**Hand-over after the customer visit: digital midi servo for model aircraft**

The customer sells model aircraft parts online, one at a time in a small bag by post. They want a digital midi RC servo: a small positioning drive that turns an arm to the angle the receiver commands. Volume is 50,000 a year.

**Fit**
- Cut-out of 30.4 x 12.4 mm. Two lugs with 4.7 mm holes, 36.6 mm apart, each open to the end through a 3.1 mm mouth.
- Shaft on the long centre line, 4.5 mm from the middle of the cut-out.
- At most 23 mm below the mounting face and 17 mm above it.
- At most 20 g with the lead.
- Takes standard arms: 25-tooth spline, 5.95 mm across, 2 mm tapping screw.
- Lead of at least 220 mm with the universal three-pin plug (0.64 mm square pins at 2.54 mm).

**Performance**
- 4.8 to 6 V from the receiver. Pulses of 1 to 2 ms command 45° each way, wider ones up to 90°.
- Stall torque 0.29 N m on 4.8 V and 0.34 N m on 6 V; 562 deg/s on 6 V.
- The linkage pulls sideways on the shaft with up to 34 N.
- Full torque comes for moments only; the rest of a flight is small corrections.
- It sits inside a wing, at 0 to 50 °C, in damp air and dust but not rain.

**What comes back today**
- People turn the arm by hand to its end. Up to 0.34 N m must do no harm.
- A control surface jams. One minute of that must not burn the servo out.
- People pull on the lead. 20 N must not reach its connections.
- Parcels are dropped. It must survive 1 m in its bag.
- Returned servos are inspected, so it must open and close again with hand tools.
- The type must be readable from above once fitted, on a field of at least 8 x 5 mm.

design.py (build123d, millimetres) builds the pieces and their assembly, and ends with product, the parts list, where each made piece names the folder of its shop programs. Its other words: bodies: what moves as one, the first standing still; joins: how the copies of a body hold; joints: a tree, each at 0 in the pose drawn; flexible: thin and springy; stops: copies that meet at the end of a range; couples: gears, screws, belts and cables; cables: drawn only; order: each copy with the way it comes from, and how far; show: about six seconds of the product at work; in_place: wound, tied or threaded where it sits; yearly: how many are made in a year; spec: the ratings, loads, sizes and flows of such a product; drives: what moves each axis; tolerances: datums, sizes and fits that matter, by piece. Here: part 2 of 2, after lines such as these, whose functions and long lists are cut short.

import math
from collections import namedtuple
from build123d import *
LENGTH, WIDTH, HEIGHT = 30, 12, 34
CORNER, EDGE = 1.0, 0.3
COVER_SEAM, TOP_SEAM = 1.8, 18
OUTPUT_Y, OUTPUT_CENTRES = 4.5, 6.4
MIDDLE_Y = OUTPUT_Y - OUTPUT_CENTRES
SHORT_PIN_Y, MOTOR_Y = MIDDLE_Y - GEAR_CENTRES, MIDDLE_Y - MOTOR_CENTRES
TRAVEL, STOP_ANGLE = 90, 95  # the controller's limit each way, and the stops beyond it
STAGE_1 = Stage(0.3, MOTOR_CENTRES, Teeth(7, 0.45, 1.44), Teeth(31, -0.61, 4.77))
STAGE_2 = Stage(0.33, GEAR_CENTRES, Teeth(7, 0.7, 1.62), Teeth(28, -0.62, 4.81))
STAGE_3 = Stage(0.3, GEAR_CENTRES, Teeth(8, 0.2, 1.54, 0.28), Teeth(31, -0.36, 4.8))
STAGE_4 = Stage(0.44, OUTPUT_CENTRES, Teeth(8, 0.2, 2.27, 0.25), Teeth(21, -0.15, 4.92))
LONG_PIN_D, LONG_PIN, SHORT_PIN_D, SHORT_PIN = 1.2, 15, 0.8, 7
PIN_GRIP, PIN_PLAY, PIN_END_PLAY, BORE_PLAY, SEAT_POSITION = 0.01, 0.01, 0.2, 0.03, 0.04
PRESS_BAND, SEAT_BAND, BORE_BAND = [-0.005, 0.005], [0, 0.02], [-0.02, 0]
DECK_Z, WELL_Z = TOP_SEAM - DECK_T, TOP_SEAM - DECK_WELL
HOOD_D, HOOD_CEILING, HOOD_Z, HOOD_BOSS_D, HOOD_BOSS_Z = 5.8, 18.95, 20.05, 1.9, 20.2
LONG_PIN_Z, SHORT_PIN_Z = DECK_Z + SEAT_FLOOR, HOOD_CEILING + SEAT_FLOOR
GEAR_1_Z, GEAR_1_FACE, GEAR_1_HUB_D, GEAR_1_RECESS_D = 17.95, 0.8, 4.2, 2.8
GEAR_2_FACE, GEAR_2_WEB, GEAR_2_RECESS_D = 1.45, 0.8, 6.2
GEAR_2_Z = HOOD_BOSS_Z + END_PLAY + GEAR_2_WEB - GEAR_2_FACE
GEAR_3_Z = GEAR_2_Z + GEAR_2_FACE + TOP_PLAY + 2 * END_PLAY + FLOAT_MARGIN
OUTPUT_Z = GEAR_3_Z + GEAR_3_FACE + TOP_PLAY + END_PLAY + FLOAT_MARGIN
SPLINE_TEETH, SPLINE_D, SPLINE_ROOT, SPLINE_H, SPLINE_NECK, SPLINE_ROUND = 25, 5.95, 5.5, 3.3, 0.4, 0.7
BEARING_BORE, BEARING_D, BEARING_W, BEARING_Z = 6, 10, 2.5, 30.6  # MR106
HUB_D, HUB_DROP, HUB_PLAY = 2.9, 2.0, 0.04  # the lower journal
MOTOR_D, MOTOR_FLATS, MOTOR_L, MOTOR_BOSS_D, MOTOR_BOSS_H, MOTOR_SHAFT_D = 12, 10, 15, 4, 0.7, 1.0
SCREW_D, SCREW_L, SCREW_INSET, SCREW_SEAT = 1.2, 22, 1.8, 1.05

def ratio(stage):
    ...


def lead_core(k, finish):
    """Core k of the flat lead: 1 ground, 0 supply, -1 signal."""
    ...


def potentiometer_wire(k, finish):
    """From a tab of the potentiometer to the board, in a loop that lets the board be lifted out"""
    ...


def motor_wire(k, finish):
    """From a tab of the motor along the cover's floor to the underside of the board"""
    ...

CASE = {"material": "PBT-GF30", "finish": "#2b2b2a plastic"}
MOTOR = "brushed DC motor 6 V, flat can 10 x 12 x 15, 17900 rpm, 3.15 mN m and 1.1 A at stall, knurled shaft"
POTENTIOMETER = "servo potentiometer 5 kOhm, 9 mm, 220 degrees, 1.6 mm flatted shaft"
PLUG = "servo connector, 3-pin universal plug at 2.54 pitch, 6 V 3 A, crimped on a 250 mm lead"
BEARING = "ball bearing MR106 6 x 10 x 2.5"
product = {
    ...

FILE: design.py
    "pieces": {
        "Top case": {"folder": "top_case", **CASE},
        "Middle case": {"folder": "middle_case", **CASE},
        "Bottom cover": {"folder": "bottom_cover", **CASE},
        "Output gear": {"folder": "output_gear", "material": "PA6-GF30", "finish": "white plastic"},
        "Third gear": {"folder": "third_gear", "material": "PA6-GF30", "finish": "white plastic"},
        "Second gear": {"folder": "second_gear", "material": "PA6-GF30", "finish": "white plastic"},
        "First gear": {"folder": "first_gear", "material": "acetal (POM)", "finish": "white plastic"},
        "Motor pinion": {"folder": "motor_pinion", "material": "brass C360", "finish": "brass"},
        "Control board": {"folder": "control_board", "material": "FR4", "finish": "green plastic"},
        "Insulating pad": {"folder": "insulating_pad", "material": "foam", "finish": "dark grey foam"},
        "Label": {"folder": "label", "material": "PET", "finish": "#101010 plastic"},  # self-adhesive, as the pad is; printed white: DIGITAL, MIDI, 4.8-6 V
        "Motor": {"bought": MOTOR, "material": "steel", "finish": "zinc steel", "grams": 3.45},
        "Motor rotor": {"bought": MOTOR, "material": "steel", "finish": "copper", "grams": 1.8},  # with its copper winding
        "Potentiometer": {"bought": POTENTIOMETER, "finish": "black plastic", "grams": 0.8},
        "Potentiometer shaft": {"bought": POTENTIOMETER, "material": "brass", "finish": "brass", "grams": 0.2},
        "Bearing inner ring": {"bought": BEARING, "material": "bearing steel 100Cr6", "finish": "steel", "grams": 0.2},
        "Bearing outer ring": {"bought": BEARING, "material": "bearing steel 100Cr6", "finish": "steel", "grams": 0.5},  # with balls and cage
        "Long gear pin": {"bought": f"hardened ground pin {LONG_PIN_D} x {LONG_PIN}", "material": "bearing steel 100Cr6", "finish": "steel", "grams": 0.133},
        "Short gear pin": {"bought": f"hardened ground pin {SHORT_PIN_D} x {SHORT_PIN}", "material": "bearing steel 100Cr6", "finish": "steel", "grams": 0.028},
        "Case screw": {"bought": f"TAPPING {SCREW_D}x{SCREW_L}"},
        "Plug housing": {"bought": PLUG, "material": "PBT-GF30", "finish": "#0c0c0c plastic", "grams": 0.25},
        "Socket contact": {"bought": PLUG, "material": "phosphor bronze", "finish": "#d8c88f metal", "grams": 0.1},
        "Twist tie": {"bought": "twist tie, gold foil 4 wide on soft wire", "finish": "brass", "flexible": True, "grams": 0.1},
    },
    "bodies": {
        "case": ["Middle case-1"],
        "output": ["Output gear-1", "Bearing inner ring-1", "Potentiometer shaft-1"],
        "third gear": ["Third gear-1"],
        "second gear": ["Second gear-1"],
        "first gear": ["First gear-1"],
        "rotor": ["Motor rotor-1", "Motor pinion-1"],
    },
    # The inner ring and the potentiometer's shaft are gripped by crush ribs, 0.1 tight across. The outer ring slides in the cap, so that closing the case presses nothing.
    # The output runs in the ball bearing and the pedestal alone: the potentiometer floats under the deck until the output's socket has centred it, and is glued there.
    "joins": [
        ["Motor-1", "Middle case-1", "glue"],
        ["Potentiometer-1", "Middle case-1", "glue"],
        ["Insulating pad-1", "Bottom cover-1", "glue"],
        ["Label-1", "Top case-1", "glue"],
        ["Long gear pin-1", "Middle case-1", "press"],
        ["Short gear pin-1", "Middle case-1", "press"],
        ["Motor pinion-1", "Motor rotor-1", "press"],
        ["Bearing inner ring-1", "Output gear-1", "press"],
        ["Potentiometer shaft-1", "Output gear-1", "press"],
    ],
    # The seats that set the gears' centres lie within 0.02 of their places. Contact ratios are about 1.2, and stay over 1 with that error and the bores' play (0.07 in all).
    # Seats and bores are formed by ground core pins, which are corrected after the first shots; this is closer than general moulding, as in any servo.
    "tolerances": {
        "Middle case": {"features": [{"at": [0, y, z], "size": band, "position": SEAT_POSITION} for y, z, band in (
            (MIDDLE_Y, TOP_SEAM, PRESS_BAND), (SHORT_PIN_Y, HOOD_Z - EDGE, PRESS_BAND), (MOTOR_Y, DECK_Z + MOTOR_BOSS_H, SEAT_BAND), (OUTPUT_Y, OUTPUT_Z - HUB_DROP / 2, SEAT_BAND))]},
        "Top case": {"features": [{"at": [0, y, z], "size": SEAT_BAND, "position": SEAT_POSITION} for y, z in (
            (MIDDLE_Y, LONG_PIN_Z + LONG_PIN - EDGE), (SHORT_PIN_Y, SHORT_PIN_Z + SHORT_PIN - EDGE), (OUTPUT_Y, BEARING_Z + BEARING_W / 2))]},
        **{gear: {"features": [{"at": [0, 0, GEAR_2_FACE], "size": BORE_BAND}]} for gear in ("First gear", "Second gear", "Third gear")},
        "Output gear": {"features": [{"at": [HUB_D / 2, 0, -HUB_DROP / 2], "size": BORE_BAND}]},
    },
    "joints": [
        {"name": "output", "type": "hinge", "on": "case", "moves": "output", "at": [0, OUTPUT_Y, BEARING_Z], "axis": [0, 0, 1], "range": [-TRAVEL, TRAVEL]},
        {"name": "third gear", "type": "hinge", "on": "case", "moves": "third gear", "at": [0, MIDDLE_Y, GEAR_3_Z], "axis": [0, 0, 1]},
        {"name": "second gear", "type": "hinge", "on": "case", "moves": "second gear", "at": [0, SHORT_PIN_Y, GEAR_2_Z], "axis": [0, 0, 1]},
        {"name": "first gear", "type": "hinge", "on": "case", "moves": "first gear", "at": [0, MIDDLE_Y, GEAR_1_Z], "axis": [0, 0, 1]},
        {"name": "rotor", "type": "hinge", "on": "case", "moves": "rotor", "at": [0, MOTOR_Y, DECK_Z], "axis": [0, 0, 1]},
    ],
    # Pulses of 1 to 2 ms command 45 degrees each way, shorter and longer ones 90 at most. The stops lie 5 degrees further on, and only guard the potentiometer when the arm is turned by hand.
    "stops": [{"joint": "output", "at": side * STOP_ANGLE, "between": ["Output gear-1", "Middle case-1"]} for side in (-1, 1)],
    "couples": [
        {"follows": "third gear", "drive": "output", "ratio": ratio(STAGE_4), "between": ["Third gear-1", "Output gear-1"]},
        {"follows": "second gear", "drive": "third gear", "ratio": ratio(STAGE_3), "between": ["Second gear-1", "Third gear-1"]},
        {"follows": "first gear", "drive": "second gear", "ratio": ratio(STAGE_2), "between": ["First gear-1", "Second gear-1"]},
        {"follows": "rotor", "drive": "first gear", "ratio": ratio(STAGE_1), "between": ["Motor pinion-1", "First gear-1"]},
    ],
    # 180:1 at about 65 %; 45 degrees take 0.08 s on 6 V. At stall the tooth roots bear 76 MPa at most in the glass-filled nylon (110 when moist), and 34 in the acetal (65).
    # Both torques are stall figures for short use, on 4.8 and on 6 V; the servo has no continuous rating
    "drives": [{"joint": "output", "by": ["Motor-1", "Motor rotor-1"], "rated": 0.29, "peak": 0.34, "speed": 562, "brake": False}],
    # Supply: 4.8 to 6 V from the receiver, 1.1 A at stall, by the red and black cores to J1. It feeds the bridge Q1 to Q4 and the regulator U2.
    # 3.3 V: from U2, 10 mA, for the controller U1 and the potentiometer.
    # Pulse input: white core, J1, series resistor, U1.
    # Motor: U1, level shifters Q5 and Q6, bridge Q1 to Q4, J2, two wires. Potentiometer: three wires, J3, converter input of U1.
    # Stall: when the potentiometer has stood still for 1 s under full drive, U1 cuts the duty to a fifth (1.3 W at most) until it moves or the pulse changes.
    # There is no brake and no stop button: pulling the plug cuts the drive.
    "cables": [
        lead_core(1, "black plastic"), lead_core(0, "#b5231a plastic"), lead_core(-1, "white plastic"),
        potentiometer_wire(0, "red plastic"), potentiometer_wire(1, "yellow plastic"), potentiometer_wire(2, "green plastic"),
        motor_wire(0, "blue plastic"), motor_wire(1, "red plastic"),
    ],
    # Not listed: the teeth are greased before the top case goes on, and wires and lead are soldered before the cover does
    "order": [
        {"put": ["Middle case-1"]},
        {"put": ["Long gear pin-1", "Short gear pin-1"], "from": [0, 0, 1], "travel": 12},
        {"group": "motor", "steps": [{"put": ["Motor-1", "Motor rotor-1"]}, {"put": ["Motor pinion-1"], "from": [0, 0, 1], "travel": 5}]},
        {"put": ["@motor"], "from": [0, 0, -1], "travel": 25},
        {"put": ["First gear-1"], "from": [0, 0, 1], "travel": 15},
        {"put": ["Second gear-1"], "from": [0, 0, 1], "travel": 12},
        {"put": ["Third gear-1"], "from": [0, 0, 1], "travel": 12},
        {"group": "output", "steps": [{"put": ["Output gear-1"]}, {"put": ["Bearing inner ring-1", "Bearing outer ring-1"], "from": [0, 0, 1], "travel": 10}]},
        {"put": ["@output"], "from": [0, 0, 1], "travel": 12},
        {"put": ["Top case-1"], "from": [0, 0, 1], "travel": 20},
        {"put": ["Potentiometer-1", "Potentiometer shaft-1"], "from": [0, 0, -1], "travel": 30},
        {"put": ["Control board-1"], "from": [0, 0, -1], "travel": 6},
        {"group": "cover", "steps": [{"put": ["Bottom cover-1"]}, {"put": ["Insulating pad-1"], "from": [0, 0, 1], "travel": 5}]},
        {"put": ["@cover"], "from": [0, 0, -1], "travel": 6},
        {"put": [f"Case screw-{n}" for n in (1, 2, 3, 4)], "from": [0, 0, -1], "travel": 25},
        {"put": ["Label-1"], "from": [0, 0, 1], "travel": 8},
        {"put": ["Plug housing-1", "Socket contact-1", "Socket contact-2", "Socket contact-3"], "from": [0, 0, 1], "travel": 20},
        {"put": ["Twist tie-1"], "in_place": "tied"},
    ],
    "show": [
        {"move": {"output": 45}, "seconds": 0.8}, {"move": {"output": -45}, "seconds": 1.2},
        {"move": {"output": TRAVEL}, "seconds": 1.4}, {"move": {"output": -TRAVEL}, "seconds": 1.8}, {"move": {"output": 0}, "seconds": 1},
    ],
    "spec": {"grams": 17.4, "volts": 6, "watts": 6.7, "loads": [{"joint": "output", "newton_metres": 0.34}, {"on": "Output gear-1", "newtons": 34, "way": [1, 0, 0], "at": [0, OUTPUT_Y, HEIGHT + SPLINE_H / 2]}]},
}
